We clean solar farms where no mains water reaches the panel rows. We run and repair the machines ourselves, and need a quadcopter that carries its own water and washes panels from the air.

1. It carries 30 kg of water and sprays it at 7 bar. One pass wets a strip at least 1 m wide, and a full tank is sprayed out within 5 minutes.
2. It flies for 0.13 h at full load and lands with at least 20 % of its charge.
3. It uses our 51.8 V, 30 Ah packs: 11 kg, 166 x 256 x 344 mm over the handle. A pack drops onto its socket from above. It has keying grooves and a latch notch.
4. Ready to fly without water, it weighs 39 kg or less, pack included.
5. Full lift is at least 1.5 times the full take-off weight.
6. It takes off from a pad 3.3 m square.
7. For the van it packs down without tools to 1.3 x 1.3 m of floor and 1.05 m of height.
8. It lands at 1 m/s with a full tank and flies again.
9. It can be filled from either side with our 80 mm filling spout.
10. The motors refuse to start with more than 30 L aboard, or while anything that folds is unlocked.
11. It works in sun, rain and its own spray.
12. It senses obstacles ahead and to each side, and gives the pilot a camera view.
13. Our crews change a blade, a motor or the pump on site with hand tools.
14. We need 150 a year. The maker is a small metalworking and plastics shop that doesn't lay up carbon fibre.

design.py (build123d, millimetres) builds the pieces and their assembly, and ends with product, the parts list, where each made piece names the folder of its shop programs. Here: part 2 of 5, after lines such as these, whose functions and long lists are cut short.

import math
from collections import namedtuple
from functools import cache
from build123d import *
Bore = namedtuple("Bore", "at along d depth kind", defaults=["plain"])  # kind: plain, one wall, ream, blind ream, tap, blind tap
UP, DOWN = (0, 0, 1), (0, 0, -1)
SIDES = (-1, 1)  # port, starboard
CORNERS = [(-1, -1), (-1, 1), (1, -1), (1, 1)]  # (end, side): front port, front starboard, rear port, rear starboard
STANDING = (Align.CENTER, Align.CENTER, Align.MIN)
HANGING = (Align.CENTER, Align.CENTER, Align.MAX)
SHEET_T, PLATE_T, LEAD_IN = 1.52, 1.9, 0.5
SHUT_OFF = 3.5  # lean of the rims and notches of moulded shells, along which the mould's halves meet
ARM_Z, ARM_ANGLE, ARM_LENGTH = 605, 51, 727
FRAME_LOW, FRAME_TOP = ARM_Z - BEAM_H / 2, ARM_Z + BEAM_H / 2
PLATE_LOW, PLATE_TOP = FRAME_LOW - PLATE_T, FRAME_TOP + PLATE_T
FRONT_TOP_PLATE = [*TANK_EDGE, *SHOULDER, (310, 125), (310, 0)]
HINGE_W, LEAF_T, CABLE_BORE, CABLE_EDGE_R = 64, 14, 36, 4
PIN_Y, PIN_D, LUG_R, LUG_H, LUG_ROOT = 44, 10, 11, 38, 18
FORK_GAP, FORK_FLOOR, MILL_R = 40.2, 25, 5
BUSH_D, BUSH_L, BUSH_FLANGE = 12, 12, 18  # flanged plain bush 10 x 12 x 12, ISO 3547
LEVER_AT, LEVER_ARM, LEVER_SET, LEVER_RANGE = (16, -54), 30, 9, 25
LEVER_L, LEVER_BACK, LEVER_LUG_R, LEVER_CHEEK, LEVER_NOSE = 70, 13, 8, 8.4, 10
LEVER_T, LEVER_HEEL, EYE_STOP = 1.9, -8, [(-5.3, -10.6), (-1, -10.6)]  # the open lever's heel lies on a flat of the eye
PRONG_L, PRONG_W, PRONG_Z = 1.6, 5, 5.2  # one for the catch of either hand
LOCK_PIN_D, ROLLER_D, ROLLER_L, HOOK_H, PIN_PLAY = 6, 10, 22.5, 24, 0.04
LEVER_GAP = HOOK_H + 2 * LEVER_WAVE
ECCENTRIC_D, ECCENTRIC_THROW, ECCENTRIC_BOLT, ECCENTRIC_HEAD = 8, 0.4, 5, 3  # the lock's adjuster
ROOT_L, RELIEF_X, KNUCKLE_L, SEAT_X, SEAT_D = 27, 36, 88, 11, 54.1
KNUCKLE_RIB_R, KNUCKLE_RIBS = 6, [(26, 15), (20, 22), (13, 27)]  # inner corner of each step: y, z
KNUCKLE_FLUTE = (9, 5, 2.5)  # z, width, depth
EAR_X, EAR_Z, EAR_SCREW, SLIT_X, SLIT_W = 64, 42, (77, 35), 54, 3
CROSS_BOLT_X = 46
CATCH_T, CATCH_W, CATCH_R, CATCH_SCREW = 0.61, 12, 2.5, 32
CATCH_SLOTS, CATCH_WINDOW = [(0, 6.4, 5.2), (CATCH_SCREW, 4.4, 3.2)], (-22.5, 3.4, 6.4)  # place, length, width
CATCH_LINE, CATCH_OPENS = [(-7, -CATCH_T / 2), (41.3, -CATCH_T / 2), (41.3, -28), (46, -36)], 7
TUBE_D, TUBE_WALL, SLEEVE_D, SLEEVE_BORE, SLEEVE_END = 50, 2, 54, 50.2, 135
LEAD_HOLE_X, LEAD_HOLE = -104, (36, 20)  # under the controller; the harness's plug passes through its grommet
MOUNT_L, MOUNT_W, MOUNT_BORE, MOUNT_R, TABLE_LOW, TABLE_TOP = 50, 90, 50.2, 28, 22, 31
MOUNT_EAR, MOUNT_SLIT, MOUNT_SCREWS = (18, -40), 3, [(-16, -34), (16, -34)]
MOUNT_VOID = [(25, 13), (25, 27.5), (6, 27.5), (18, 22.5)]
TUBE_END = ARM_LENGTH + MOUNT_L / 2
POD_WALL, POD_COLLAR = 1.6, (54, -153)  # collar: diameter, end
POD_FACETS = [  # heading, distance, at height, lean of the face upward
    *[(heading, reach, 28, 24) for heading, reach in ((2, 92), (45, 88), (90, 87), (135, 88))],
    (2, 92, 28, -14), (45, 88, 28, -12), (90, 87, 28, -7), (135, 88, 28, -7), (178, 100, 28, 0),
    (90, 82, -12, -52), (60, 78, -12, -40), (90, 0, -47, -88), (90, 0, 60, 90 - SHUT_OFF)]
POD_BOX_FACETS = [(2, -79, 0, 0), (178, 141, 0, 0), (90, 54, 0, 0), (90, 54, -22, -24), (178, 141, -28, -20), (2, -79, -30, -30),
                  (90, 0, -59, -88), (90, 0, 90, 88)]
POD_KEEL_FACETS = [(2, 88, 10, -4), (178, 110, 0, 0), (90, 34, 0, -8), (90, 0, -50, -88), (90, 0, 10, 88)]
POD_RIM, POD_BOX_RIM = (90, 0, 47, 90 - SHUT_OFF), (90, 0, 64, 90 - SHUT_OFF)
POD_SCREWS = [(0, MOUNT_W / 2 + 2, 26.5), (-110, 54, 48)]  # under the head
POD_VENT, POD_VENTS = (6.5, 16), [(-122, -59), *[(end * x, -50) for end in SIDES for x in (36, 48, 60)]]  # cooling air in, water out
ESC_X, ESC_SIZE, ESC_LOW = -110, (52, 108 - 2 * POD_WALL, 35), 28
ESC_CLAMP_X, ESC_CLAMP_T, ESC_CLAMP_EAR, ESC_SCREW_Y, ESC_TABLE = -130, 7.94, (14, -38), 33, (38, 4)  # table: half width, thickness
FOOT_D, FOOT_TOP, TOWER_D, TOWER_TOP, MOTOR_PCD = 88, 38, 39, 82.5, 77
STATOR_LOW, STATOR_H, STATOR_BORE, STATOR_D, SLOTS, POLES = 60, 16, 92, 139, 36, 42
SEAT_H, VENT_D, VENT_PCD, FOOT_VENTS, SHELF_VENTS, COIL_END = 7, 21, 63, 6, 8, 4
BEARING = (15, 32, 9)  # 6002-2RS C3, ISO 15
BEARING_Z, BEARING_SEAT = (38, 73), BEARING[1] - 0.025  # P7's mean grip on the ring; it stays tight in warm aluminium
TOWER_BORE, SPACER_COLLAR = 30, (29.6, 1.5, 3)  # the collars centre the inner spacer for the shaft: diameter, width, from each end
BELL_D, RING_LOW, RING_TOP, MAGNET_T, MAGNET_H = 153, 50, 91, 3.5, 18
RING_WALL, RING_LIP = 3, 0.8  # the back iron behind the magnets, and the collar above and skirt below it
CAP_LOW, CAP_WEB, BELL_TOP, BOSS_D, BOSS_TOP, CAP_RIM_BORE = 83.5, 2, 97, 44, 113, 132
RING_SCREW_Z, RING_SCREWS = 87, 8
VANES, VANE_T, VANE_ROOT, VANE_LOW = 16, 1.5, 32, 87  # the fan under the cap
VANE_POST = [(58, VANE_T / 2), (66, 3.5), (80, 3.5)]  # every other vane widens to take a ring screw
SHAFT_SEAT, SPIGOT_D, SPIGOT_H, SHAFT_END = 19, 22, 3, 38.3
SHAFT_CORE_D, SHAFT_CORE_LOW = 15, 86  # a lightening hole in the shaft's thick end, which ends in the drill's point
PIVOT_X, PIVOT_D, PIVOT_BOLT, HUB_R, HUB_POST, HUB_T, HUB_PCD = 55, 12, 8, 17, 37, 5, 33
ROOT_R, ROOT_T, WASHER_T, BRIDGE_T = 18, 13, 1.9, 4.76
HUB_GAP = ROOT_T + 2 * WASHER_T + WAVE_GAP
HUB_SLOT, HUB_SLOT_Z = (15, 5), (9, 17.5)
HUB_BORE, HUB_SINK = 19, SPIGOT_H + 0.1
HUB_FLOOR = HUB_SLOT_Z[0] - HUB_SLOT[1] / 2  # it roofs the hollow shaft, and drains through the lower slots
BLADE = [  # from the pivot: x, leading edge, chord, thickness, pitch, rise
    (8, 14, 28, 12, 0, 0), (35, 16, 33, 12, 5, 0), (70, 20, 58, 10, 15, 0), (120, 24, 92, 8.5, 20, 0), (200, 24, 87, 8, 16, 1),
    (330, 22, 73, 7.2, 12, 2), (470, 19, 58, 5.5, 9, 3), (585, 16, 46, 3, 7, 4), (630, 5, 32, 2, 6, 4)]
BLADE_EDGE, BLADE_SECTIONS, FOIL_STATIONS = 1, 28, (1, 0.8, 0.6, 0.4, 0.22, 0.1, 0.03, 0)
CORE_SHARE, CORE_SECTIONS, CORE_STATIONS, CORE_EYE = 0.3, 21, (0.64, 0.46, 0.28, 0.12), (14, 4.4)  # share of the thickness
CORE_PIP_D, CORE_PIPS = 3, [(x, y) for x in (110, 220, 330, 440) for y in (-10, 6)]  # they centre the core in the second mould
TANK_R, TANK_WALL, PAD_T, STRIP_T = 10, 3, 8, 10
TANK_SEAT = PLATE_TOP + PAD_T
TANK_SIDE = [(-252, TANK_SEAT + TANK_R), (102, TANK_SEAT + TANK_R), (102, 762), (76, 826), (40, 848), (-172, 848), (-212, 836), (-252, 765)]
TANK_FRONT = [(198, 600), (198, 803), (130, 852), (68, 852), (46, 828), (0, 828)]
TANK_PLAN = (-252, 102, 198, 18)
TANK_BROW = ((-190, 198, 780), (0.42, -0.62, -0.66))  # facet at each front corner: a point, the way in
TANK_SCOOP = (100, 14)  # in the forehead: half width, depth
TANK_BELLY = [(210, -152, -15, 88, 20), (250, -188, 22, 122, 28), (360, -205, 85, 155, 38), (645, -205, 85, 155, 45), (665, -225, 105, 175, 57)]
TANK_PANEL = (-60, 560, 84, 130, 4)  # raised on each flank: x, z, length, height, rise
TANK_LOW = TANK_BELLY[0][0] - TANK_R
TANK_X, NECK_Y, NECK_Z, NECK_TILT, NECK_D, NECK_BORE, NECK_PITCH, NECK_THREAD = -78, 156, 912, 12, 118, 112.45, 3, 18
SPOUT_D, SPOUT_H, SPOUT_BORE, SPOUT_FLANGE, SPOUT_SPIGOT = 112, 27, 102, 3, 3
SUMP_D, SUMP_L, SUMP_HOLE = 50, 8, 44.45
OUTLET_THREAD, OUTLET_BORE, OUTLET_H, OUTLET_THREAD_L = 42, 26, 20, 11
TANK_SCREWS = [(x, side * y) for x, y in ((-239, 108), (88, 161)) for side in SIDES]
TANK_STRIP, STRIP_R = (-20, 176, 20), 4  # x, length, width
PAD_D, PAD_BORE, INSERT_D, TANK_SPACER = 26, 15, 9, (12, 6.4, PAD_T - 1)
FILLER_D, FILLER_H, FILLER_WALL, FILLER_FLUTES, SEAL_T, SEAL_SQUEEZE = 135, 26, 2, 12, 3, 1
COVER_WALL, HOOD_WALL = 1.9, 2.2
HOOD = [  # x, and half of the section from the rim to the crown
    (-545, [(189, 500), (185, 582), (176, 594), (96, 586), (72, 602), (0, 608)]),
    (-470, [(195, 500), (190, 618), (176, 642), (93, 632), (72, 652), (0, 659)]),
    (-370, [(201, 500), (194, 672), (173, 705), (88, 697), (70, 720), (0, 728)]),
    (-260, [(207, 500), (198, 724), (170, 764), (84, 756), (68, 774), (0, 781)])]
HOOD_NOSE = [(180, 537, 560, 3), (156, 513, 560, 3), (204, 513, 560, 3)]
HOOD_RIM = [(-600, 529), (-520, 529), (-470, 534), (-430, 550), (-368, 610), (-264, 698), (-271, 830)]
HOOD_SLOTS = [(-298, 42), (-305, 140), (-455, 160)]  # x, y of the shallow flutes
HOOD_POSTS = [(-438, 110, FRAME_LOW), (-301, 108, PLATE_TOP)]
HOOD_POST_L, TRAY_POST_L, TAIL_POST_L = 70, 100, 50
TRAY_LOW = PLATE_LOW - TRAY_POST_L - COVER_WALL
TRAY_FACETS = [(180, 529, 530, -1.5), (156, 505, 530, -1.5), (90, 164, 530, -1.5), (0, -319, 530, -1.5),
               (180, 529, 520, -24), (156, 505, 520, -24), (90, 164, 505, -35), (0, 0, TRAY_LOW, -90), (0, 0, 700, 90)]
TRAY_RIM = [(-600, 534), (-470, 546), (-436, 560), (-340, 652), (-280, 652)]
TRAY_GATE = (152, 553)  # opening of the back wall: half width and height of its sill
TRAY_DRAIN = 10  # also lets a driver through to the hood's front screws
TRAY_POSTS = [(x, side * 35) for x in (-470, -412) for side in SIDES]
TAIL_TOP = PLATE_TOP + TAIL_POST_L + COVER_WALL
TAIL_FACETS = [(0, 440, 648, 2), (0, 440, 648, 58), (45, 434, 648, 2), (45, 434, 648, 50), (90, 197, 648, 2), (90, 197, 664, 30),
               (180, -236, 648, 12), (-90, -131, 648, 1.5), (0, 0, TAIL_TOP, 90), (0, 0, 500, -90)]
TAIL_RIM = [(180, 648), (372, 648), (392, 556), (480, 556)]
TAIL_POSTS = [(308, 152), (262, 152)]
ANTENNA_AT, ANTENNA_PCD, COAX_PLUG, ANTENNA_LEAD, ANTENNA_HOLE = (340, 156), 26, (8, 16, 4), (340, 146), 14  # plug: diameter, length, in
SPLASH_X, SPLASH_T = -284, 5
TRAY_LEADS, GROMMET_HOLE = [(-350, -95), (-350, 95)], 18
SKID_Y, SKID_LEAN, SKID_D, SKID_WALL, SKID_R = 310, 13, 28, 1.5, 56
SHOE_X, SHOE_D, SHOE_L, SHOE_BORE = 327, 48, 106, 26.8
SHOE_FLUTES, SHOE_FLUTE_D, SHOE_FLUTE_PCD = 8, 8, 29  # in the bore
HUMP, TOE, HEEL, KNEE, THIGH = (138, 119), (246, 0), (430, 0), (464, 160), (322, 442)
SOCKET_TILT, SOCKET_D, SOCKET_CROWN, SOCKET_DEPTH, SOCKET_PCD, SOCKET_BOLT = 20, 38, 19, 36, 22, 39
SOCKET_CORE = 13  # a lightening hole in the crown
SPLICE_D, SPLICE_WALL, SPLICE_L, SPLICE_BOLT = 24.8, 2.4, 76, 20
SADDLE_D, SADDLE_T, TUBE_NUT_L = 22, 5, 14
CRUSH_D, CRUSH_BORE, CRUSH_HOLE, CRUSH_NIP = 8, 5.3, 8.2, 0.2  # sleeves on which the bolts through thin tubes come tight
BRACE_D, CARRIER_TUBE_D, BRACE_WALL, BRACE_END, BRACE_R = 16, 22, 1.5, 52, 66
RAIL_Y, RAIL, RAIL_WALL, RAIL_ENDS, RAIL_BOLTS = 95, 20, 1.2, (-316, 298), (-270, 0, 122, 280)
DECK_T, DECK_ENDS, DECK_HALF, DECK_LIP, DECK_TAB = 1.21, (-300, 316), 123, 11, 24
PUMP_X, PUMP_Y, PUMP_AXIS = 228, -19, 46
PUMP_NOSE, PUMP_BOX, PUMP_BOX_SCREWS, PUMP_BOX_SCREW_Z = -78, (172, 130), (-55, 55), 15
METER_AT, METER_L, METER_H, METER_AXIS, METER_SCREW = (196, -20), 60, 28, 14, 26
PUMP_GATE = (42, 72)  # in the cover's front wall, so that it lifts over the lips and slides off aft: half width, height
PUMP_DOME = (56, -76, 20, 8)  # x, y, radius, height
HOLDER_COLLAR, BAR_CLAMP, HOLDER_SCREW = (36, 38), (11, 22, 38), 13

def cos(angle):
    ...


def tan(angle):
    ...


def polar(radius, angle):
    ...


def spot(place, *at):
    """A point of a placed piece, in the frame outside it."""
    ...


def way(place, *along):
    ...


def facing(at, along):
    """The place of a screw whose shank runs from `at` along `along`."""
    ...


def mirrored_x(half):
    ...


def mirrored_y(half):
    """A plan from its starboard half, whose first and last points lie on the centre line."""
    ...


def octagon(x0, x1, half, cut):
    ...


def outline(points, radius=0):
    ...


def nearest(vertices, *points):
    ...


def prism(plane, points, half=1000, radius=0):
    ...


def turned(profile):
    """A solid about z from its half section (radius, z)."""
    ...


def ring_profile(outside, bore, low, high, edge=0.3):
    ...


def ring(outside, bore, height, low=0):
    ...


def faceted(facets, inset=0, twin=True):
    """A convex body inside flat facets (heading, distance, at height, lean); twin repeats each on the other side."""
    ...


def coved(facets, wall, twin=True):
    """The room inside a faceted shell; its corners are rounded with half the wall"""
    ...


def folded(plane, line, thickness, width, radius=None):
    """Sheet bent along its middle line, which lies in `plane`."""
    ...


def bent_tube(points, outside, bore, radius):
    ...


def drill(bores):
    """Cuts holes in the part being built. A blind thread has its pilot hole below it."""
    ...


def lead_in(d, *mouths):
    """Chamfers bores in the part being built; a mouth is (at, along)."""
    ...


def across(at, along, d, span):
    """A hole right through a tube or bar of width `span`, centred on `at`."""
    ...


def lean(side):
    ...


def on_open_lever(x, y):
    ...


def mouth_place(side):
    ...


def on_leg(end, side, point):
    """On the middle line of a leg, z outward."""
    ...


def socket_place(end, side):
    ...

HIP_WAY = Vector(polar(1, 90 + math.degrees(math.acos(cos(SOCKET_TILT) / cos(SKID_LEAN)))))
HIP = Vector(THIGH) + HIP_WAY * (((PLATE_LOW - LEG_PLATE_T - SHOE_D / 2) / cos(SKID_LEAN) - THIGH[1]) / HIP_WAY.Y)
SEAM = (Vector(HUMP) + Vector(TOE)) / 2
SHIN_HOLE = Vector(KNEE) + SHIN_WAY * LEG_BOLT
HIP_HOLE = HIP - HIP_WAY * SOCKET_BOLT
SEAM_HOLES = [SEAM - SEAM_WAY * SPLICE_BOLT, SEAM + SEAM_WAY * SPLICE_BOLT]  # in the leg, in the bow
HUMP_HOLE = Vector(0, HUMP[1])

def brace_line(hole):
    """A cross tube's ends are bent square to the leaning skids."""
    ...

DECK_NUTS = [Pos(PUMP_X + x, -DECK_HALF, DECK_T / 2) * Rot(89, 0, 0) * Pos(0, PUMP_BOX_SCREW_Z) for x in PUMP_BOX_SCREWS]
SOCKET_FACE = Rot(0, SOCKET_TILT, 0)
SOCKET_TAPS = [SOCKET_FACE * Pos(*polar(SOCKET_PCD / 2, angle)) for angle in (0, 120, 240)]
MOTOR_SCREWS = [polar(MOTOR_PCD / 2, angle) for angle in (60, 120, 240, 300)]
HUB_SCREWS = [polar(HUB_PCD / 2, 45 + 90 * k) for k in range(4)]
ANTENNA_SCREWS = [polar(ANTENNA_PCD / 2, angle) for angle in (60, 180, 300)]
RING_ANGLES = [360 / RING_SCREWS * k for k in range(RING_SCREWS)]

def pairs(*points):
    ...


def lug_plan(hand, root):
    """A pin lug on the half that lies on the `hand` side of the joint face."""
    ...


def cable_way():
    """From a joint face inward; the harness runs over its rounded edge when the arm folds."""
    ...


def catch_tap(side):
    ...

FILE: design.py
def knuckle(side):
    """The moving half: a ribbed split clamp along the arm, and lugs along the leaning pin."""
    half, tilted = HINGE_W / 2, Plane(lean(side))
    with BuildPart() as part:
        with BuildSketch(Plane.XZ) as flank:
            add(outline(mirrored_y([(-10, 0), (-10, half - 1), (EAR_X, half - 1), (EAR_X, EAR_Z), (KNUCKLE_L, EAR_Z), (KNUCKLE_L, 0)])))
            fillet(flank.vertices().filter_by(lambda v: v.X > 0), MILL_R)
        extrude(amount=half, both=True)
        split(bisect_by=Plane((0, 0, 0), z_dir=tilted.x_dir))
        for hand, up in CORNERS:
            for y, z in KNUCKLE_RIBS:
                with BuildSketch(Plane.XZ.offset(hand * y)):
                    with Locations((ROOT_L + 50, up * (z + 25))):
                        RectangleRounded(100, 50, KNUCKLE_RIB_R)
                extrude(amount=hand * half, mode=Mode.SUBTRACT)
            with BuildSketch(Plane.XZ.offset(hand * half)):
                with Locations(((ROOT_L + KNUCKLE_L) / 2 + 4, up * KNUCKLE_FLUTE[0])):
                    SlotOverall(44, KNUCKLE_FLUTE[1])
            extrude(amount=-hand * KNUCKLE_FLUTE[2], mode=Mode.SUBTRACT)
            with BuildSketch(tilted.offset(up * LUG_H / 2)):
                with Locations((0, hand * (KNUCKLE_RIBS[0][0] + 10))):
                    Rectangle(2 * RELIEF_X, 20)
            extrude(amount=up * half, mode=Mode.SUBTRACT)
        with BuildSketch(tilted) as lug:
            add(lug_plan(1, LUG_ROOT))
            Rectangle(LUG_ROOT + MILL_R, half, align=Align.MIN)
            fillet(nearest(lug.vertices(), (LUG_ROOT, half)), MILL_R)
        extrude(amount=LUG_H / 2, both=True)
        with BuildSketch(tilted) as eye:
            add(outline([(0, 0), (0, -half), (LEVER_AT[0] - LEVER_LUG_R, -half), *[on_open_lever(*at) for at in EYE_STOP],
                         *[tuple(Vector(LEVER_AT) + polar(LEVER_LUG_R, angle))[:2] for angle in (-70, 20)],
                         (LUG_ROOT, -half), (ROOT_L, -half), (ROOT_L, 0)]))
            fillet(nearest(eye.vertices(), (LEVER_AT[0] - LEVER_LUG_R, -half), (LUG_ROOT, -half)), MILL_R)
            with Locations(LEVER_AT):
                Circle(LEVER_LUG_R)
        extrude(amount=HOOK_H / 2, both=True)
        with Locations((SLIT_X, 0, 0)):
            Box(KNUCKLE_L, SLIT_W, 3 * EAR_Z, align=(Align.MIN, Align.CENTER, Align.CENTER), mode=Mode.SUBTRACT)
        with Locations(Plane.YZ):
            add(turned([(0, SEAT_X), (SEAT_D / 2, SEAT_X), (SEAT_D / 2, KNUCKLE_L - 0.5), (SEAT_D / 2 + 0.5, KNUCKLE_L), (0, KNUCKLE_L)]),
                mode=Mode.SUBTRACT)
        add(lean(side) * Rot(0, 90, 0) * cable_way(), mode=Mode.SUBTRACT)
        drill([across((0, PIN_Y, 0), tilted.z_dir, BUSH_D, HINGE_W), across(spot(lean(side), *LEVER_AT), tilted.z_dir, LOCK_PIN_D, HINGE_W),
               across((CROSS_BOLT_X, 0, 0), (0, 1, 0), 5, HINGE_W), catch_tap(side)])
        lead_in(BUSH_D, *[(spot(lean(side), 0, PIN_Y, up * LUG_H / 2), tilted.z_dir * -up) for up in SIDES])
        drill([Bore((EAR_SCREW[0], 0, up * EAR_SCREW[1]), (0, hand, 0), d, half) for up in SIDES for hand, d in ((1, 6.6), (-1, 6))])
    return part.part


def make_port_knuckle():
    return knuckle(-1)


def make_starboard_knuckle():
    return knuckle(1)


HINGE_PIN = (PIN_D - PIN_PLAY, HINGE_W + 0.2, 15, 8, 1.1)  # shank, grip, head, and the groove for an E-clip DIN 6799
LEVER_H = LEVER_GAP + 2 * LEVER_T
LOCK_PIN = (LOCK_PIN_D - PIN_PLAY, LEVER_H + 0.2, 9, 5, 0.75)


def pin_profile(d, grip, head, groove, width):
    r, tip = d / 2, -grip - width - 2.5
    return [(0, 2), (head / 2, 2), (head / 2, 0), (r, 0), (r, -grip), (groove / 2, -grip), (groove / 2, -grip - width), (r, -grip - width),
            (r, tip + 0.6), (r - 0.6, tip), (0, tip)]


def make_hinge_pin():
    return turned(pin_profile(*HINGE_PIN))


def make_lock_pin():
    return turned(pin_profile(*LOCK_PIN))


ECCENTRIC_AT, ECCENTRIC_SHOULDER = (-LEVER_ARM, ECCENTRIC_THROW), LEVER_GAP / 2 - ECCENTRIC_HEAD
ECCENTRIC_BORE = across((0, ECCENTRIC_THROW, 0), DOWN, ECCENTRIC_BOLT + 0.1, LEVER_GAP)


def make_lock_eccentric():
    """The roller's axle. It is turned until 70 N shuts the lever, which preloads the joint with 0.8 kN, and then clamped between the cheeks."""
    with BuildPart() as part:
        Cylinder((ECCENTRIC_D - PIN_PLAY) / 2, LEVER_GAP)
        add(hexagon(ECCENTRIC_D, ECCENTRIC_HEAD, ECCENTRIC_SHOULDER))
        drill([ECCENTRIC_BORE])
    return part.part


ROLLER = (ROLLER_D, ECCENTRIC_D, ECCENTRIC_SHOULDER - ROLLER_L - 0.1, ECCENTRIC_SHOULDER - 0.1)


def make_lock_roller():
    return turned(ring_profile(*ROLLER))


LEVER_LINE = mirrored_y([(0, 0), (10, (LEVER_GAP + LEVER_T) / 2), (LEVER_T / 2 - LEVER_BACK, (LEVER_GAP + LEVER_T) / 2), (0, 0)])
LEVER_BORES = [Bore((*at, LEVER_H / 2), DOWN, d, LEVER_H, "ream") for at, d in (((0, 0), LOCK_PIN_D), (ECCENTRIC_AT, ECCENTRIC_BOLT))]


def lever_blank():
    with BuildPart() as part:
        add(folded(Plane.YZ, LEVER_LINE, LEVER_T, 3 * LEVER_L))
        with BuildSketch() as plan:
            nose, half, tail = -LEVER_ARM - LEVER_NOSE, LEVER_CHEEK, (LEVER_L, -6)
            add(outline([(nose, -half), (LEVER_HEEL, -half), (LEVER_HEEL, -20), (LEVER_L, -20), tail, (4, half), (nose, half)]))
            fillet(nearest(plan.vertices(), (nose, -half), (nose, half), (4, half)), 6)
            fillet(nearest(plan.vertices(), tail, (LEVER_HEEL, -half)), 0.6)
        extrude(amount=LEVER_GAP, both=True, mode=Mode.INTERSECT)
        with Locations(*[(LEVER_L, -LEVER_BACK, up * PRONG_Z) for up in SIDES]):
            Box(PRONG_L, LEVER_T, PRONG_W, align=(Align.MIN, Align.MIN, Align.CENTER))
    return part.part


def make_lock_lever():
    with BuildPart() as part:
        add(lever_blank())
        drill(LEVER_BORES)
    return part.part


def make_lever_catch():
    """It presses on the lever's end, whose prong it holds with a window's square edge; a thumb on the flared end frees it."""
    y, length, width = CATCH_WINDOW
    with BuildPart() as part:
        add(folded(Plane.XY, CATCH_LINE, CATCH_T, CATCH_W, CATCH_R))
        with BuildSketch(Plane.XZ):
            for x, *size in CATCH_SLOTS:
                with Locations((x, 0)):
                    SlotOverall(*size)
        extrude(amount=2, both=True, mode=Mode.SUBTRACT)
        with Locations((CATCH_LINE[1][0], y)):
            Box(2, length, width, mode=Mode.SUBTRACT)
    return part.part


ROOT_SLEEVE, ROOT_BORE = (SLEEVE_D, SLEEVE_BORE, SEAT_X, SLEEVE_END), across((0, 0, CROSS_BOLT_X), (0, 1, 0), 5.2, SLEEVE_D)
ARM_TUBE_BORES = [across((CROSS_BOLT_X, 0, 0), (0, 1, 0), 5.2, TUBE_D), across((ARM_LENGTH, 0, 0), (0, 1, 0), 4.2, TUBE_D)]


def straight_tube(outside, wall, start, end, bores):
    with BuildPart() as part:
        with BuildSketch(Plane.YZ.offset(start)):
            Circle(outside / 2)
            Circle(outside / 2 - wall, mode=Mode.SUBTRACT)
        extrude(amount=end - start)
        drill(bores)
    return part.part


def lead_hole(grown=0):
    with BuildPart() as part:
        with BuildSketch(), Locations((ARM_LENGTH + LEAD_HOLE_X, 0)):
            SlotOverall(*(size + 2 * grown for size in LEAD_HOLE))
        extrude(amount=TUBE_D)
    return part.part


def make_arm_tube():
    with BuildPart() as part:
        add(straight_tube(TUBE_D, TUBE_WALL, SEAT_X, TUBE_END, ARM_TUBE_BORES))
        add(lead_hole(), mode=Mode.SUBTRACT)
    return part.part


def make_root_sleeve():
    with BuildPart() as part:
        add(turned(ring_profile(*ROOT_SLEEVE)))
        drill([ROOT_BORE])
    return part.part


# ---------------------------------------------------------------- pod and motor

def mount_section():
    with BuildSketch() as sketch:
        Circle(MOUNT_R)
        add(outline(mirrored_x([(MOUNT_R, -6), (MOUNT_R, TABLE_LOW), (MOUNT_W / 2, TABLE_LOW), (MOUNT_W / 2, TABLE_TOP)]), 0.5))
        add(outline(mirrored_x([(MOUNT_EAR[0] / 2, MOUNT_EAR[1]), (MOUNT_EAR[0] / 2, 0)]), 1))
        Circle(MOUNT_BORE / 2, mode=Mode.SUBTRACT)
        for side in SIDES:
            add(outline([(side * y, z) for y, z in MOUNT_VOID], 1.5), mode=Mode.SUBTRACT)
    return sketch.sketch


MOUNT_BORES = [
    *[Bore((x, y, TABLE_TOP), DOWN, 5.3, TABLE_TOP - TABLE_LOW) for x, y in MOTOR_SCREWS],
    *[Bore((x, side * MOUNT_EAR[0] / 2, z), (0, -side, 0), d, (MOUNT_EAR[0] - MOUNT_SLIT) / 2, kind)
      for x, z in MOUNT_SCREWS for side, d, kind in ((1, 4.5, "one wall"), (-1, 4, "tap"))],
    *[Bore((0, side * MOUNT_W / 2, POD_SCREWS[0][2]), (0, -side, 0), 4, 9.5, "blind tap") for side in SIDES],
    across((0, 0, 0), (0, 1, 0), 4.2, 2 * MOUNT_R)]


def make_motor_mount():
    with BuildPart() as part:
        with BuildSketch(Plane.YZ):
            add(mount_section())
        extrude(amount=MOUNT_L / 2, both=True)
        Box(MOUNT_L, MOUNT_SLIT, -MOUNT_EAR[1], align=HANGING, mode=Mode.SUBTRACT)
        drill(MOUNT_BORES)
    return part.part


ESC_CLAMP_SCREW = Vector(0, ESC_CLAMP_EAR[1] + 4.5, ESC_CLAMP_T / 2)
ESC_CLAMP_BORES = [
    *[Bore((side * ESC_SCREW_Y, ESC_LOW, ESC_CLAMP_T / 2), (0, -1, 0), 4.2, ESC_TABLE[1]) for side in SIDES],
    *[Bore(ESC_CLAMP_SCREW + (side * ESC_CLAMP_EAR[0] / 2, 0, 0), (-side, 0, 0), d, (ESC_CLAMP_EAR[0] - MOUNT_SLIT) / 2, kind)
      for side, d, kind in ((1, 4.2, "one wall"), (-1, 4, "tap"))]]


def make_controller_clamp():
    """A slit collar on the arm tube, with a table for the controller: y is up."""
    (half, thickness), (ear, low) = ESC_TABLE, ESC_CLAMP_EAR
    with BuildPart() as part:
        with BuildSketch():
            Circle(MOUNT_R - 0.5)
            add(outline(mirrored_x([(18, 18), (26, ESC_LOW - thickness), (half, ESC_LOW - thickness), (half, ESC_LOW)]), 1))
            add(outline(mirrored_x([(ear / 2, low), (ear / 2, 0)]), 1))
            Circle(MOUNT_BORE / 2, mode=Mode.SUBTRACT)
            Rectangle(MOUNT_SLIT, -low, align=(Align.CENTER, Align.MAX), mode=Mode.SUBTRACT)
        extrude(amount=ESC_CLAMP_T)
        drill(ESC_CLAMP_BORES)
    return part.part


def pod_well(radius, floor):
    """The tapered well that leads the cover's screw in to the mount."""
    x, _, z = POD_SCREWS[0]
    return facing((x, floor, z), (0, -1, 0)) * turned([(0, 0), (radius, 0), (radius + 1.5, 55), (0, 55)])


@cache
def pod_room():
    with BuildPart() as part:
        add(coved(POD_FACETS, POD_WALL))
        add(pod_well(5.5 + POD_WALL, MOUNT_W / 2), mode=Mode.SUBTRACT)
        fillet(part.edges(Select.NEW), POD_WALL / 4)
        add(coved(POD_KEEL_FACETS, POD_WALL))
        add(coved(POD_BOX_FACETS, POD_WALL))
        with BuildSketch(Plane.XZ), Locations(*POD_VENTS):
            Rectangle(POD_VENT[0], 8)
        extrude(amount=POD_VENT[1], both=True, taper=SHUT_OFF)
    return part.part


@cache
def make_left_pod_shell():
    with BuildPart() as part:
        add(faceted([*POD_FACETS, POD_RIM]))
        add(faceted([*POD_BOX_FACETS, POD_BOX_RIM]))
        add(faceted(POD_KEEL_FACETS))
        with Locations(Plane.YZ.offset(POD_COLLAR[1])):
            Cylinder(POD_COLLAR[0] / 2, ESC_X - POD_COLLAR[1], align=STANDING)
        split(bisect_by=Plane.XZ, keep=Keep.BOTTOM)
        # All creases but the low step where the keel runs out at the nose.
        fillet(part.edges().filter_by(lambda edge: edge.length > 8 and edge.center().X < 84 and edge.is_interior), POD_WALL / 2)
        add(pod_well(5.5, POD_SCREWS[0][1]), mode=Mode.SUBTRACT)
        fillet(part.edges(Select.LAST).sort_by(Axis.Y)[0], POD_WALL / 2)
        add(pod_room(), mode=Mode.SUBTRACT)
        drill([across(POD_SCREWS[0], (0, 1, 0), 4.5, 8), across(POD_SCREWS[1], (0, 1, 0), 4.5, 8), Bore((ESC_X, 0, 0), (-1, 0, 0), TUBE_D + 0.4, 50)])
    return part.part


def make_right_pod_shell():
    with BuildPart() as part:
        add(make_left_pod_shell())
        mirror(about=Plane.XZ, mode=Mode.REPLACE)
    return part.part


CARRIER_OUTSIDE = [(FOOT_D / 2, TABLE_TOP), (FOOT_D / 2, FOOT_TOP), (TOWER_D / 2, FOOT_TOP), (TOWER_D / 2, STATOR_LOW - 1),
                   (STATOR_BORE / 2 + 2, STATOR_LOW - 1), (STATOR_BORE / 2 + 2, STATOR_LOW), (STATOR_BORE / 2 - 0.03, STATOR_LOW),
                   (STATOR_BORE / 2 - 0.03, STATOR_LOW + SEAT_H - 0.5), (STATOR_BORE / 2 - 0.5, STATOR_LOW + SEAT_H),
                   (TOWER_D / 2, STATOR_LOW + SEAT_H), (TOWER_D / 2, TOWER_TOP)]
LOWER_SEAT = [(BEARING_SEAT / 2 + 0.5, TABLE_TOP), (BEARING_SEAT / 2 + 0.5, BEARING_Z[0] - 1), (BEARING_SEAT / 2, BEARING_Z[0]),
              (BEARING_SEAT / 2, BEARING_Z[0] + BEARING[2]), (TOWER_BORE / 2, BEARING_Z[0] + BEARING[2])]
UPPER_SEAT = [(BEARING_SEAT / 2 + 0.5, TOWER_TOP), (BEARING_SEAT / 2, TOWER_TOP - 0.5), (BEARING_SEAT / 2, BEARING_Z[1]),
              (TOWER_BORE / 2, BEARING_Z[1])]
CARRIER_BORES = [*[Bore((*polar(VENT_PCD / 2, 360 / FOOT_VENTS * (k + 0.5)), TABLE_TOP), UP, VENT_D, FOOT_TOP - TABLE_TOP) for k in range(FOOT_VENTS)],
                 *[Bore((*polar(VENT_PCD / 2, 360 / SHELF_VENTS * k), STATOR_LOW + SEAT_H), DOWN, VENT_D, SEAT_H + 1) for k in range(SHELF_VENTS)],
                 *[Bore((x, y, TABLE_TOP), UP, 5, FOOT_TOP - TABLE_TOP, "tap") for x, y in MOTOR_SCREWS]]


def make_stator_carrier():
    """Each bearing is pressed in from its own end, against the shoulder between them."""
    with BuildPart() as part:
        add(turned([*CARRIER_OUTSIDE, *UPPER_SEAT, *LOWER_SEAT[::-1]]))
        drill(CARRIER_BORES)
        with Locations(*[(end * (MOUNT_L + FOOT_D) / 2, 0, TABLE_TOP) for end in SIDES]):  # the foot ends with the mount's table
            Box(FOOT_D, FOOT_D, FOOT_TOP - TABLE_TOP, align=STANDING, mode=Mode.SUBTRACT)
    return part.part


INNER_SPACER = (19, BEARING[0] + 0.1, BEARING_Z[0] + BEARING[2], BEARING_Z[1])


def make_inner_spacer():
    """It guides the shaft from the upper bearing to the lower, so that the magnets can't pull the bell onto the teeth."""
    (_, bore, low, high), (collar, width, inset) = INNER_SPACER, SPACER_COLLAR
    with BuildPart() as part:
        add(turned(ring_profile(*INNER_SPACER)))
        add([ring(collar, bore, width, z) for z in (low + inset, high - inset - width)])
    return part.part


SHAFT_PROFILE = [(BEARING[0] / 2 - 0.5, SHAFT_END), (BEARING[0] / 2, SHAFT_END + 0.5), (BEARING[0] / 2, BEARING_Z[1] + BEARING[2]),
                 (SHAFT_SEAT / 2 - 0.3, BEARING_Z[1] + BEARING[2]), (SHAFT_SEAT / 2 + 0.02, BEARING_Z[1] + BEARING[2] + 1),
                 (SHAFT_SEAT / 2 + 0.02, BOSS_TOP), (SPIGOT_D / 2 - 0.03, BOSS_TOP), (SPIGOT_D / 2 - 0.03, BOSS_TOP + SPIGOT_H)]
SHAFT_TAP = Bore((0, 0, SHAFT_END), UP, 6, 13, "blind tap")
SHAFT_HOLLOW = Bore((0, 0, BOSS_TOP + SPIGOT_H), DOWN, 10, 55)
SHAFT_CORE = [(SHAFT_CORE_D / 2, BOSS_TOP + SPIGOT_H), (SHAFT_CORE_D / 2, SHAFT_CORE_LOW), (0, SHAFT_CORE_LOW - 0.3 * SHAFT_CORE_D)]


def make_motor_shaft():
    """Ground, and pressed 0.04 tight into the bell cap; its head is shut in between cap and hub, takes the lift and centres the hub."""
    with BuildPart() as part:
        add(turned([(0, SHAFT_END), *SHAFT_PROFILE, *SHAFT_CORE]))
        drill([SHAFT_TAP, SHAFT_HOLLOW])
    return part.part


RING_BORE, LIP_BORE = BELL_D - 2 * RING_WALL, BELL_D - 2 * RING_LIP
MAGNET_LOW = STATOR_LOW + (STATOR_H - MAGNET_H) / 2
MAGNET_TOP = MAGNET_LOW + MAGNET_H
RING_COLLAR = [(LIP_BORE / 2, RING_TOP), (LIP_BORE / 2, MAGNET_TOP), (RING_BORE / 2, MAGNET_TOP)]
RING_SKIRT = [(LIP_BORE / 2, RING_LOW), (LIP_BORE / 2, MAGNET_LOW - LEAD_IN), (RING_BORE / 2 + LEAD_IN, MAGNET_LOW - LEAD_IN),
              (RING_BORE / 2, MAGNET_LOW)]
RING_BORES = [Bore((*polar(BELL_D / 2, angle), RING_SCREW_Z), (*polar(-1, angle), 0), 3.2, RING_LIP + 1) for angle in RING_ANGLES]
CAP_TAPS = [Bore((*polar(LIP_BORE / 2, angle), RING_SCREW_Z), (*polar(-1, angle), 0), 3, 6, "blind tap") for angle in RING_ANGLES]
CAP_TAPS += [Bore((x, y, BOSS_TOP), DOWN, 5, BOSS_TOP - BELL_TOP + CAP_WEB, "tap") for x, y in HUB_SCREWS]
CAP_SPIGOT = [(LIP_BORE / 2 - 0.5, CAP_LOW), (LIP_BORE / 2 - 0.03, CAP_LOW + 0.5), (LIP_BORE / 2 - 0.03, RING_TOP), (BELL_D / 2, RING_TOP)]

CAP_CROWN = [(BOSS_D / 2 - 0.5, BOSS_TOP), (BOSS_D / 2, BOSS_TOP - 0.5), (BOSS_D / 2, BELL_TOP + 2), (BOSS_D / 2 + 2, BELL_TOP),
             (BELL_D / 2 - 0.8, BELL_TOP), (BELL_D / 2, BELL_TOP - 0.8)]
CAP_INSIDE = [(CAP_RIM_BORE / 2, CAP_LOW), (CAP_RIM_BORE / 2, VANE_LOW), (VANE_ROOT, VANE_LOW), (VANE_ROOT, BELL_TOP - CAP_WEB),
              (SHAFT_SEAT / 2, BELL_TOP - CAP_WEB), (SHAFT_SEAT / 2, BOSS_TOP)]


def make_rotor_ring():
    """Its thick band carries the flux from each magnet to the next; its collar centres it on the cap."""
    with BuildPart() as part:
        add(turned([(BELL_D / 2, RING_LOW), (BELL_D / 2, RING_TOP), *RING_COLLAR, *RING_SKIRT[::-1]]))
        drill(RING_BORES)
    return part.part


def fan_passages():
    with BuildSketch() as sketch:
        Circle(BELL_D / 2 + 1)
        with PolarLocations(0, VANES):
            Rectangle(BELL_D, VANE_T, align=(Align.MIN, Align.CENTER), mode=Mode.SUBTRACT)
        with PolarLocations(0, RING_SCREWS):
            add(outline(mirrored_y([(0, 0), *VANE_POST, (0, 0)])), mode=Mode.SUBTRACT)
        fillet(sketch.vertices().filter_by(lambda v: abs(math.hypot(v.X, v.Y) - VANE_POST[0][0]) < 1), 2 * MILL_R)
    return sketch.sketch


def make_bell_cap():
    """Its radial vanes, which serve either hand, draw air up through the winding and throw it out over the ring's edge."""
    with BuildPart() as part:
        add(turned([*CAP_SPIGOT, *CAP_CROWN[::-1], *CAP_INSIDE[::-1]]))
        with BuildSketch(Plane.XY.offset(CAP_LOW)):
            add(fan_passages())
        extrude(amount=BELL_TOP - CAP_WEB - CAP_LOW, mode=Mode.SUBTRACT)
        drill(CAP_TAPS)
        lead_in(SHAFT_SEAT, ((0, 0, BOSS_TOP), DOWN))
    return part.part


# ---------------------------------------------------------------- rotor

def hub_plan():
    with BuildSketch() as sketch:
        Rectangle(2 * PIVOT_X, 26)
        RectangleRounded(HUB_POST, HUB_POST, 5)
        with GridLocations(2 * PIVOT_X, 1, 2, 1):
            Circle(HUB_R)
        fillet(sketch.vertices().filter_by(lambda v: abs(abs(v.Y) - 13) < 0.01 and abs(v.X) > HUB_POST), 8)
        add(outline(mirrored_x(mirrored_y([(0, 0), (HUB_POST / 2 - 5, HUB_POST / 2), (HUB_POST / 2 + 14, 13), (0, 0)]))))
        with GridLocations(2 * PIVOT_X, 1, 2, 1):
            Circle(PIVOT_BOLT / 2 + 0.1, mode=Mode.SUBTRACT)
        with Locations(*HUB_SCREWS):
            Circle(2.65, mode=Mode.SUBTRACT)
    return sketch.sketch


def make_blade_hub():
    with BuildPart() as part:
        extrude(hub_plan(), amount=HUB_T + HUB_GAP)
        with Locations(*[(end * (HUB_POST / 2 + PIVOT_X), 0, HUB_T) for end in SIDES]):
            Box(2 * PIVOT_X, 2 * HUB_POST, HUB_GAP, align=STANDING, mode=Mode.SUBTRACT)
        with BuildSketch(Plane.XZ), Locations(*[(0, z) for z in HUB_SLOT_Z]):
            SlotOverall(*HUB_SLOT)
        extrude(amount=HUB_POST, both=True, mode=Mode.SUBTRACT)
        drill([Bore((0, 0, HUB_FLOOR), UP, HUB_BORE, HUB_T + HUB_GAP - HUB_FLOOR), Bore((0, 0, 0), UP, SPIGOT_D, HUB_SINK)])
        lead_in(SPIGOT_D, ((0, 0, 0), UP))
    return part.part


def make_blade_bridge():
    with BuildPart() as part:
        with BuildSketch():
            add(hub_plan())
            Circle(6, mode=Mode.SUBTRACT)
            with GridLocations(64, 1, 2, 1):
                SlotOverall(16, 9, mode=Mode.SUBTRACT)
        extrude(amount=BRIDGE_T)
    return part.part


PIVOT_SLEEVE = (PIVOT_D - 0.2, PIVOT_BOLT + 0.2, 0, HUB_GAP)
BLADE_WASHER = (2 * HUB_R, PIVOT_D + 0.2, WASHER_T)


def make_pivot_sleeve():
    return turned(ring_profile(*PIVOT_SLEEVE))


def make_blade_washer():
    """Its thickness is held within 0.05, so that a moist blade does not press the wave washer flat."""
    return ring(*BLADE_WASHER)


def foil_point(row, station, face):
    """A point of a cambered NACA four-digit section; face is 1 above, -1 below, 0 on the camber line."""
    _, lead, chord, thickness, pitch, rise = row
    u = station
    half = 5 * (thickness - BLADE_EDGE) * (0.2969 * math.sqrt(u) - 0.126 * u - 0.3516 * u ** 2 + 0.2843 * u ** 3 - 0.1036 * u ** 4) + BLADE_EDGE / 2
    camber = 0.018 * min(pitch, 8) * chord * u * (1 - u)
    y = lead - u * chord * cos(pitch)
    return y, rise + y * tan(pitch) + camber + face * half


def blade_rows():
    """Sections at even steps, on curves that pass through the rows of BLADE and never overshoot them."""
    rates = [[(v - u) / (b[0] - a[0]) for u, v in zip(a, b)] for a, b in zip(BLADE, BLADE[1:])]
    slopes = [rates[0], *([2 * p * q / (p + q) if p * q > 0 else 0 for p, q in zip(a, b)] for a, b in zip(rates, rates[1:])), rates[-1]]
    for i in range(BLADE_SECTIONS):
        x = BLADE[0][0] + (BLADE[-1][0] - BLADE[0][0]) * i / (BLADE_SECTIONS - 1)
        k = sum(row[0] < x for row in BLADE[1:-1])
        h = BLADE[k + 1][0] - BLADE[k][0]
        t = (x - BLADE[k][0]) / h
        yield [(1 + 2 * t) * (1 - t) ** 2 * a + t * (1 - t) ** 2 * h * p + t * t * (3 - 2 * t) * b + t * t * (t - 1) * h * q
               for a, b, p, q in zip(BLADE[k], BLADE[k + 1], slopes[k], slopes[k + 1])]


def foil(rows, faces):
    """A loft through sections; faces(row) gives the points of a section's upper and lower side."""
    with BuildPart() as part:
        for row in rows:
            upper, lower = faces(row)
            with BuildSketch(Plane.YZ.offset(row[0])):
                with BuildLine():
                    add([Edge.make_spline(points, parameters=list(range(len(points)))) for points in (upper, lower)])
                    Line(upper[0], lower[0])
                    Line(upper[-1], lower[-1])
                make_face()
        loft()
    return part.part


def blade_eye(radius, thickness):
    half = thickness / 2
    return turned([(0, -half), (radius - half * tan(1), -half), (radius, 0), (radius - half * tan(1), half), (0, half)])


PIVOT_BORE = across((0, 0, 0), UP, PIVOT_D, ROOT_T)


@cache
def blade_body():
    """Solid, and a tenth of its chord thick: 22 N m a radian to three quarters of the radius, and free of flutter to 2400 rpm when moist."""
    with BuildPart() as part:
        add(foil(blade_rows(), lambda row: ([Vector(foil_point(row, u, face)) for u in FOIL_STATIONS] for face in (1, -1))))
        add(blade_eye(ROOT_R, ROOT_T))
        drill([PIVOT_BORE])
    return part.part


@cache
def core_room():
    with BuildPart() as part:
        add(foil(list(blade_rows())[:CORE_SECTIONS],
                 lambda row: ([Vector(foil_point(row, u, 0)) + (0, face * CORE_SHARE * row[3] / 2) for u in CORE_STATIONS] for face in (1, -1))))
        add(blade_eye(*CORE_EYE))
        with Locations(*CORE_PIPS):
            Cylinder(CORE_PIP_D / 2, 3 * ROOT_T)
    return part.part


@cache
def make_ccw_core():
    with BuildPart() as part:
        add(core_room())
        add(blade_body(), mode=Mode.INTERSECT)
    return part.part


@cache
def make_ccw_blade():
    # Moulded over a core of the same nylon, so that neither shot has a wall that would leave voids
    with BuildPart() as part:
        add(blade_body())
        add(core_room(), mode=Mode.SUBTRACT)
    return part.part


def other_hand(piece):
    with BuildPart() as part:
        add(piece)
        mirror(about=Plane.XZ, mode=Mode.REPLACE)
    return part.part


def make_cw_core():
    return other_hand(make_ccw_core())


def make_cw_blade():
    return other_hand(make_ccw_blade())


# ---------------------------------------------------------------- tank

@cache
def tank_core():
    (x, y, z), (nx, ny, nz) = TANK_BROW
    half, depth = TANK_SCOOP
    (x1, z1), (x0, z0) = TANK_SIDE[-2:]
    with BuildPart() as part:
        add(prism(Plane.XZ, TANK_SIDE))
        add(prism(Plane.YZ, mirrored_x(TANK_FRONT)), mode=Mode.INTERSECT)
        add(prism(Plane.XY, octagon(*TANK_PLAN)), mode=Mode.INTERSECT)
        for side in SIDES:
            split(bisect_by=Plane((x, side * y, z), z_dir=(nx, side * ny, nz)))
        forehead = Plane((x0, 0, z0), x_dir=(0, 1, 0), z_dir=(x1 - x0, 0, z1 - z0))
        add(prism(forehead, mirrored_x([(half, -depth), (half + 3 * depth, depth)]), 200), mode=Mode.SUBTRACT)
        for level, *plan in TANK_BELLY:
            with BuildSketch(Plane.XY.offset(level)):
                add(outline(octagon(*plan)))
        loft(ruled=True)
    return part.part


@cache
def tank_body(inset=0):
    x, z, length, height, rise = TANK_PANEL
    flank = TANK_BELLY[2][3] + TANK_R - inset
    with BuildPart() as part:
        add(tank_core())
        offset(amount=TANK_R - inset, kind=Kind.ARC)
        for side in SIDES:
            for out, grown in ((-1, 3 * rise + 3), (rise, 0)):
                with BuildSketch(Plane.XZ.offset(side * (flank + out))):
                    with Locations((x, z)):
                        RectangleRounded(length + grown - 0.6 * inset, height + grown - 0.6 * inset, 20 + grown / 2)
            loft(ruled=True)
        for place, d, long in (*[(mouth_place(side), NECK_D, 110 - SPOUT_H) for side in SIDES],
                               (facing((TANK_X, 0, TANK_LOW - SUMP_L), UP), SUMP_D, 40)):
            with Locations(place * Pos(0, 0, -inset)):
                Cylinder(d / 2 - inset, long, align=HANGING)
            fillet(part.edges(Select.NEW), 2 + inset)
    return part.part


TANK_BORES = [*[Bore((x, y, TANK_SEAT), UP, INSERT_D, 2 * TANK_WALL) for x, y in TANK_SCREWS],
              Bore((TANK_X, 0, TANK_LOW - SUMP_L), UP, SUMP_HOLE, 2 * TANK_WALL, "one wall"),
              *[Bore(mouth_place(side).position, way(mouth_place(side), *DOWN), NECK_BORE, 2 * TANK_WALL, "one wall") for side in SIDES]]


def make_tank():
    with BuildPart() as part:
        add(tank_body())
        add(tank_body(TANK_WALL), mode=Mode.SUBTRACT)
        drill(TANK_BORES)
    return part.part


def spout_outside(thread, height, flange, hole):
    return [(thread / 2 - 1.5, 0), (thread / 2, -1.5), (thread / 2, SPOUT_FLANGE - height), (flange / 2, SPOUT_FLANGE - height),
            (flange / 2, -height), (hole / 2 - 0.1, -height), (hole / 2 - 0.1, -height - SPOUT_SPIGOT)]


FILLER_NECK = (spout_outside(SPOUT_D, SPOUT_H, NECK_D, NECK_BORE), SPOUT_BORE)
OUTLET_NECK = (spout_outside(OUTLET_THREAD, OUTLET_H, SUMP_D, SUMP_HOLE), OUTLET_BORE)


def spout(outside, bore):
    """A ring with a coarse outside thread and a turned sealing face, spin-welded into a mouth of the tank."""
    return turned([*outside, (bore / 2, outside[-1][1]), (bore / 2, 0)])


def make_filler_neck():
    return spout(*FILLER_NECK)


def make_outlet_neck():
    return spout(*OUTLET_NECK)


FILLER_ROOF = SEAL_T - SEAL_SQUEEZE
SEAL_SEAT = (SPOUT_D - NECK_PITCH - 0.6, 2)  # diameter, depth


def filler_room():
    """The bore before it is threaded, and the ring that is cored out between it and the grip skirt."""
    bore, core = SEAL_SEAT[0] / 2 + 0.2, SPOUT_D / 2 + NECK_PITCH + 0.3
    return turned([(0, FILLER_ROOF), (bore - 0.2, FILLER_ROOF), (bore, -NECK_THREAD), (core - 0.3, -NECK_THREAD), (core, FILLER_ROOF),
                   (FILLER_D / 2 - 3.3, FILLER_ROOF), (FILLER_D / 2 - 2.6, -FILLER_H), (0, -FILLER_H)])


def filler_blank():
    """z = 0 is the top of the neck."""
    rim, crown = FILLER_D / 2, FILLER_ROOF + FILLER_WALL
    with BuildPart() as flutes:
        with BuildSketch(Plane.XY.offset(4 - FILLER_H)), PolarLocations(rim, FILLER_FLUTES, 15):
            Rectangle(10, 14)
        extrude(amount=2 * FILLER_H, taper=-1)
        add(turned([(0, -FILLER_H), (rim - 1, -FILLER_H), (rim - 1.9, crown + 2), (0, crown + 2)]), mode=Mode.SUBTRACT)
    with BuildPart() as part:
        add(turned([(0, -FILLER_H), (rim, -FILLER_H), (rim - 0.8, crown), (rim - 2.5, crown + 1.5), (12, crown + 1.5), (11, crown),
                    (4, crown), (3.5, crown + 8), (0, crown + 8)]))
        with BuildSketch(Plane.XY.offset(crown)):
            with PolarLocations(rim, 2, -40):
                RectangleRounded(40, 16, 3)
            with PolarLocations(rim / 2, 2, 90):
                Rectangle(rim - 22, 9)
        extrude(amount=3, mode=Mode.SUBTRACT)
        add([flutes.part, filler_room()], mode=Mode.SUBTRACT)
        add(turned([(0, 0), (0.9, 0), (1.2, crown + 8), (0, crown + 8)]), mode=Mode.SUBTRACT)  # vent
    return part.part


def make_filler_cap():
    with BuildPart() as part:
        add(filler_blank())
        drill([Bore((0, 0, FILLER_ROOF - SEAL_SEAT[1]), DOWN, SPOUT_D, FILLER_H)])
    return part.part


CAP_SEAL = (SEAL_SEAT[0] + 0.8, SPOUT_BORE - 4, SEAL_T)


def make_cap_seal():
    return ring(*CAP_SEAL)


def make_tank_pad():
    return ring(PAD_D, PAD_BORE, PAD_T)


def make_tank_strip():
    with BuildPart() as part:
        with BuildSketch():
            RectangleRounded(*TANK_STRIP[1:], STRIP_R)
        extrude(amount=STRIP_T)
    return part.part


# ---------------------------------------------------------------- covers

def hood_body(inset=0):
    with BuildPart() as part:
        for x, half in HOOD:
            with BuildSketch(Plane.YZ.offset(x)):
                add(outline(mirrored_x([(y - inset * shift, z - inset * drop) for (y, z), shift, drop
                                        in zip(half, (1, 1, 0.55, 0.5, 0.45, 0), (1, 0.35, 1.15, 1.15, 1.1, 1.15))])))
        loft()
        add(faceted(HOOD_NOSE, inset, twin=False), mode=Mode.INTERSECT)
    return part.part


def under_hood():
    return prism(Plane.XZ, [*HOOD_RIM, (-200, HOOD_RIM[-1][1]), (-200, 400), (HOOD_RIM[0][0], 400)])


HOOD_BOSSES = [(x, side * y, z + HOOD_POST_L) for x, y, z in HOOD_POSTS for side in SIDES]


@cache
def hood_room():
    with BuildPart() as part:
        add(hood_body(HOOD_WALL))
        corners = part.edges().filter_by(lambda edge: edge.center().Z > HOOD_RIM[0][1] and edge.center().X < HOOD_RIM[-1][0])
        fillet(corners.filter_by(lambda edge: not edge.is_interior), HOOD_WALL / 2)
        with Locations(*HOOD_BOSSES):
            add(turned([(2.5, 0), (4.8, 0), (5.3, 40), (2, 40), (2.45, 6)]), mode=Mode.SUBTRACT)
        fillet(part.edges(Select.NEW).sort_by(SortBy.LENGTH)[-len(HOOD_BOSSES):], HOOD_WALL / 2)
    return part.part


@cache
def hood_outside():
    skin = hood_body()
    with BuildPart() as flutes:
        with BuildSketch(Plane.XY.offset(FRAME_LOW)):
            with Locations(*pairs(*HOOD_SLOTS)):
                SlotOverall(34, 6)
        extrude(amount=250)
        add(Pos(0, 0, -0.9) * skin, mode=Mode.SUBTRACT)
    with BuildPart() as part:
        add(skin)
        fillet(part.edges().filter_by(lambda edge: edge.is_interior), HOOD_WALL / 2)
        add(under_hood(), mode=Mode.SUBTRACT)
        add(flutes.part, mode=Mode.SUBTRACT)
    return part.part


def make_hood():
    with BuildPart() as part:
        add(hood_outside())
        add(hood_room(), mode=Mode.SUBTRACT)
    return part.part


def make_splash_wall():
    """Foam that stands on the top plate and is pressed by the hood: what runs down between hood and tank stays behind it. y is up."""
    (x0, y0), (x1, y1) = FRONT_TOP_PLATE[-3:-1]
    edge = y0 + (y1 - y0) * (-SPLASH_X - x0) / (x1 - x0)
    station = Plane.YZ.offset(SPLASH_X)
    inside = (hood_body(HOOD_WALL - 0.3) & Face.make_rect(2000, 2000, station)).face()
    with BuildPart() as part:
        with BuildSketch():
            add(outline([tuple(side @ 0)[1:] for side in inside.outer_wire().order_edges()]))
            add(outline(mirrored_x([(edge, PLATE_TOP), (edge + 50, PLATE_TOP + 50), (edge + 50, HOOD_RIM[-1][1])])), mode=Mode.INTERSECT)
        extrude(amount=SPLASH_T)
    return part.part


def tray_room():
    return coved(TRAY_FACETS, COVER_WALL)


def over_tray():
    half, sill = TRAY_GATE
    with BuildPart() as part:
        add(prism(Plane.XZ, [*TRAY_RIM, (TRAY_RIM[-1][0], 750), (TRAY_RIM[0][0], 750)]))
        add(prism(Plane.YZ.offset(-305), mirrored_x([(half, sill), (half + 180 * tan(SHUT_OFF), sill + 180)]), 25))
    return part.part


def make_nose_tray():
    with BuildPart() as part:
        add(faceted(TRAY_FACETS))
        add(tray_room(), mode=Mode.SUBTRACT)
        add(over_tray(), mode=Mode.SUBTRACT)
        drill([across((x, y, TRAY_LOW), UP, 4.5, 8) for x, y in TRAY_POSTS])
        drill([across((x, y, TRAY_LOW), UP, GROMMET_HOLE, 8) for x, y in TRAY_LEADS])
        drill([across((x, y, TRAY_LOW), UP, TRAY_DRAIN, 8) for x, y in pairs(HOOD_POSTS[0])])
    return part.part


def tail_room():
    return coved(TAIL_FACETS, COVER_WALL, twin=False)


def under_tail():
    return prism(Plane.XZ, [*TAIL_RIM, (TAIL_RIM[-1][0], 450), (TAIL_RIM[0][0], 450)])


def make_starboard_tail_cover():
    with BuildPart() as part:
        add(faceted(TAIL_FACETS, twin=False))
        add([tail_room(), under_tail()], mode=Mode.SUBTRACT)
        drill([*[across((x, y, TAIL_TOP), UP, 4.5, 8) for x, y in TAIL_POSTS], across((*ANTENNA_AT, TAIL_TOP), UP, COAX_PLUG[0] + 3, 8)])
        drill([across(Vector(*ANTENNA_AT, TAIL_TOP) + at, UP, 3.4, 8) for at in ANTENNA_SCREWS])
    return part.part


def make_port_tail_cover():
    with BuildPart() as part:
        add(make_starboard_tail_cover())
        mirror(about=Plane.XZ, mode=Mode.REPLACE)
    return part.part


def pump_box(inset=0):
    (length, height), (x, y, dome, rise) = PUMP_BOX, PUMP_DOME
    with BuildPart() as part:
        with BuildSketch():
            Rectangle(length - 2 * inset, 2 * (DECK_HALF + COVER_WALL - inset))
        extrude(amount=height - inset, taper=1)
        fillet(part.edges().filter_by(lambda edge: edge.center().Z > 1), 7 - inset)
        with Locations((x, y, height - inset)):
            Cone(dome - inset / 2, dome - 4 - inset / 2, rise, align=STANDING)
        foot, crown = part.edges().filter_by(lambda edge: edge.is_closed).sort_by(Axis.Z)
        fillet(crown if inset else foot, COVER_WALL / 2)
    return part.part


def pump_room():
    """The inside of the pump cover, and its notches for the pump and the rails."""
    with BuildPart() as part:
        add(pump_box(COVER_WALL))
        for y, half, top in ((PUMP_Y, *PUMP_GATE), *[(side * RAIL_Y, RAIL / 2 + 1, RAIL + 1) for side in SIDES]):
            with BuildSketch(), Locations((-PUMP_BOX[0] / 2, y)):
                Rectangle(20, 2 * (half + top * tan(SHUT_OFF)))
            extrude(amount=top, taper=SHUT_OFF)
    return part.part


PUMP_COVER_BORES = [Bore(spot(Pos(-PUMP_X, 0, -DECK_T) * nut, 0, 0, COVER_WALL), way(nut, *DOWN), 4.5, 2 * COVER_WALL) for nut in DECK_NUTS]


def pump_cover_blank():
    with BuildPart() as part:
        add(pump_box())
        add(pump_room(), mode=Mode.SUBTRACT)
        drill([across((METER_AT[0] - PUMP_X + end * METER_SCREW, METER_AT[1], PUMP_BOX[1]), UP, 4.5, 8) for end in SIDES])
    return part.part


def make_pump_cover():
    with BuildPart() as part:
        add(pump_cover_blank())
        drill([across(bore.at, bore.along, bore.d, 2 * bore.depth) for bore in PUMP_COVER_BORES])
    return part.part


# ---------------------------------------------------------------- skids and deck

LEG_LINE = [SEAM, TOE, HEEL, KNEE, THIGH, HIP - HIP_WAY * SOCKET_CROWN]
LEG_BORES = [across(at, UP, d, SKID_D) for at, d in ((SEAM_HOLES[0], 5.3), (SHIN_HOLE, CRUSH_HOLE), (HIP_HOLE, 5.3))]
BOW_LINE = mirrored_x([(SEAM.X, SEAM.Y), HUMP])
BOW_BORES = [*[across((end * SEAM_HOLES[1].X, SEAM_HOLES[1].Y), UP, 5.3, SKID_D) for end in SIDES], across(HUMP_HOLE, UP, CRUSH_HOLE, SKID_D)]


def make_leg():
    with BuildPart() as part:
        add(bent_tube(LEG_LINE, SKID_D, SKID_D - 2 * SKID_WALL, SKID_R))
        drill(LEG_BORES)
    return part.part


def make_skid_bow():
    with BuildPart() as part:
        add(bent_tube(BOW_LINE, SKID_D, SKID_D - 2 * SKID_WALL, SKID_R))
        drill(BOW_BORES)
    return part.part


SPLICE = (SPLICE_D, SPLICE_D - 2 * SPLICE_WALL, -SPLICE_L / 2, SPLICE_L / 2)
SPLICE_BORES = [across((0, 0, end * SPLICE_BOLT), (1, 0, 0), 5.3, SPLICE_D) for end in SIDES]


def make_skid_splice():
    with BuildPart() as part:
        add(turned(ring_profile(*SPLICE)))
        drill(SPLICE_BORES)
    return part.part


SOCKET_MOUTH = -SOCKET_CROWN - SOCKET_DEPTH
SOCKET_INSIDE = [(SKID_D / 2 + 0.6, SOCKET_MOUTH), (SKID_D / 2 + 0.1, SOCKET_MOUTH + 0.5), (SKID_D / 2 + 0.1, -SOCKET_CROWN)]
SOCKET_BORES = [
    *[Bore(tap.position, way(tap, *DOWN), 5, 10, "blind tap") for tap in SOCKET_TAPS],
    Bore((0, 0, 0), way(SOCKET_FACE, *DOWN), SOCKET_CORE, SOCKET_CROWN - 3, "one wall"),
    # One cross hole for each hand, so that the same socket serves all four legs.
    *[across((0, 0, -SOCKET_BOLT), way(socket_place(1, side).inverse() * on_leg(1, side, HIP), *UP), 5.3, SOCKET_D) for side in SIDES]]


def make_leg_socket():
    with BuildPart() as part:
        add(turned([*SOCKET_INSIDE, (0, -SOCKET_CROWN), (0, SOCKET_CROWN), (SOCKET_D / 2, SOCKET_CROWN), (SOCKET_D / 2, SOCKET_MOUTH)]))
        split(bisect_by=Plane(SOCKET_FACE), keep=Keep.BOTTOM)
        drill(SOCKET_BORES)
    return part.part


def shoe_bore():
    with BuildPart() as part:
        with BuildSketch(Plane.YZ):
            Circle(SHOE_BORE / 2)
            with PolarLocations(SHOE_FLUTE_PCD / 2, SHOE_FLUTES):
                Circle(SHOE_FLUTE_D / 2)
        extrude(amount=SHOE_L, both=True)
    return part.part


def make_foot_sleeve():
    with BuildPart() as part:
        with BuildSketch(Plane.XY):
            with Locations((0, (SHOE_D + SHOE_BORE) / 4 - 3)):
                with GridLocations((SHOE_L + 3) / 3, 1, 3, 1):
                    RectangleRounded((SHOE_L - 6) / 3, (SHOE_D - SHOE_BORE) / 2 + 6, 4)
            Rectangle(SHOE_L, SHOE_D / 2 - 4, align=(Align.CENTER, Align.MIN))
        revolve(axis=Axis.X)
        add(shoe_bore(), mode=Mode.SUBTRACT)
    return part.part


def make_saddle():
    """Seats a flat end on a skid tube, which lies along x."""
    with BuildPart() as part:
        add(ring(SADDLE_D, CRUSH_HOLE + 0.3, SADDLE_T + 4, -SKID_D / 2 - SADDLE_T))
        drill([across((0, 0, 0), (1, 0, 0), SKID_D, 2 * SADDLE_D)])
    return part.part


SKID_SLEEVE = (CRUSH_D, CRUSH_BORE, SKID_D + SADDLE_T - CRUSH_NIP)
HOLDER_SLEEVE = (CRUSH_D, CRUSH_BORE, HOLDER_COLLAR[0] - CRUSH_NIP)
RAIL_SLEEVE = (CRUSH_D, CRUSH_BORE, RAIL - RAIL_WALL)
BRACE_SLEEVE = (CRUSH_D, CRUSH_BORE, round((BRACE_D + math.sqrt((BRACE_D - 2 * BRACE_WALL) ** 2 - CRUSH_D ** 2)) / 2, 1))


def make_skid_sleeve():
    return ring(*SKID_SLEEVE)


def make_holder_sleeve():
    return ring(*HOLDER_SLEEVE)


def make_rail_sleeve():
    return ring(*RAIL_SLEEVE)


def make_brace_sleeve():
    return ring(*BRACE_SLEEVE)


def sleeved(x, z, d):
    """Both holes of a cross tube: the sleeve enters from below and bears on the upper wall."""
    return [Bore((x, side * RAIL_Y, z + up * BRACE_D / 2), (0, 0, -up), size, BRACE_D / 2, "one wall")
            for side in SIDES for up, size in ((1, d), (-1, CRUSH_HOLE))]


def make_skid_brace():
    with BuildPart() as part:
        add(bent_tube(brace_line(SEAM_HOLES[1]), BRACE_D, BRACE_D - 2 * BRACE_WALL, BRACE_R))
        drill(BRACE_BORES)
    return part.part


def make_carrier_tube():
    return bent_tube(brace_line(SHIN_HOLE), CARRIER_TUBE_D, CARRIER_TUBE_D - 2 * BRACE_WALL, BRACE_R)
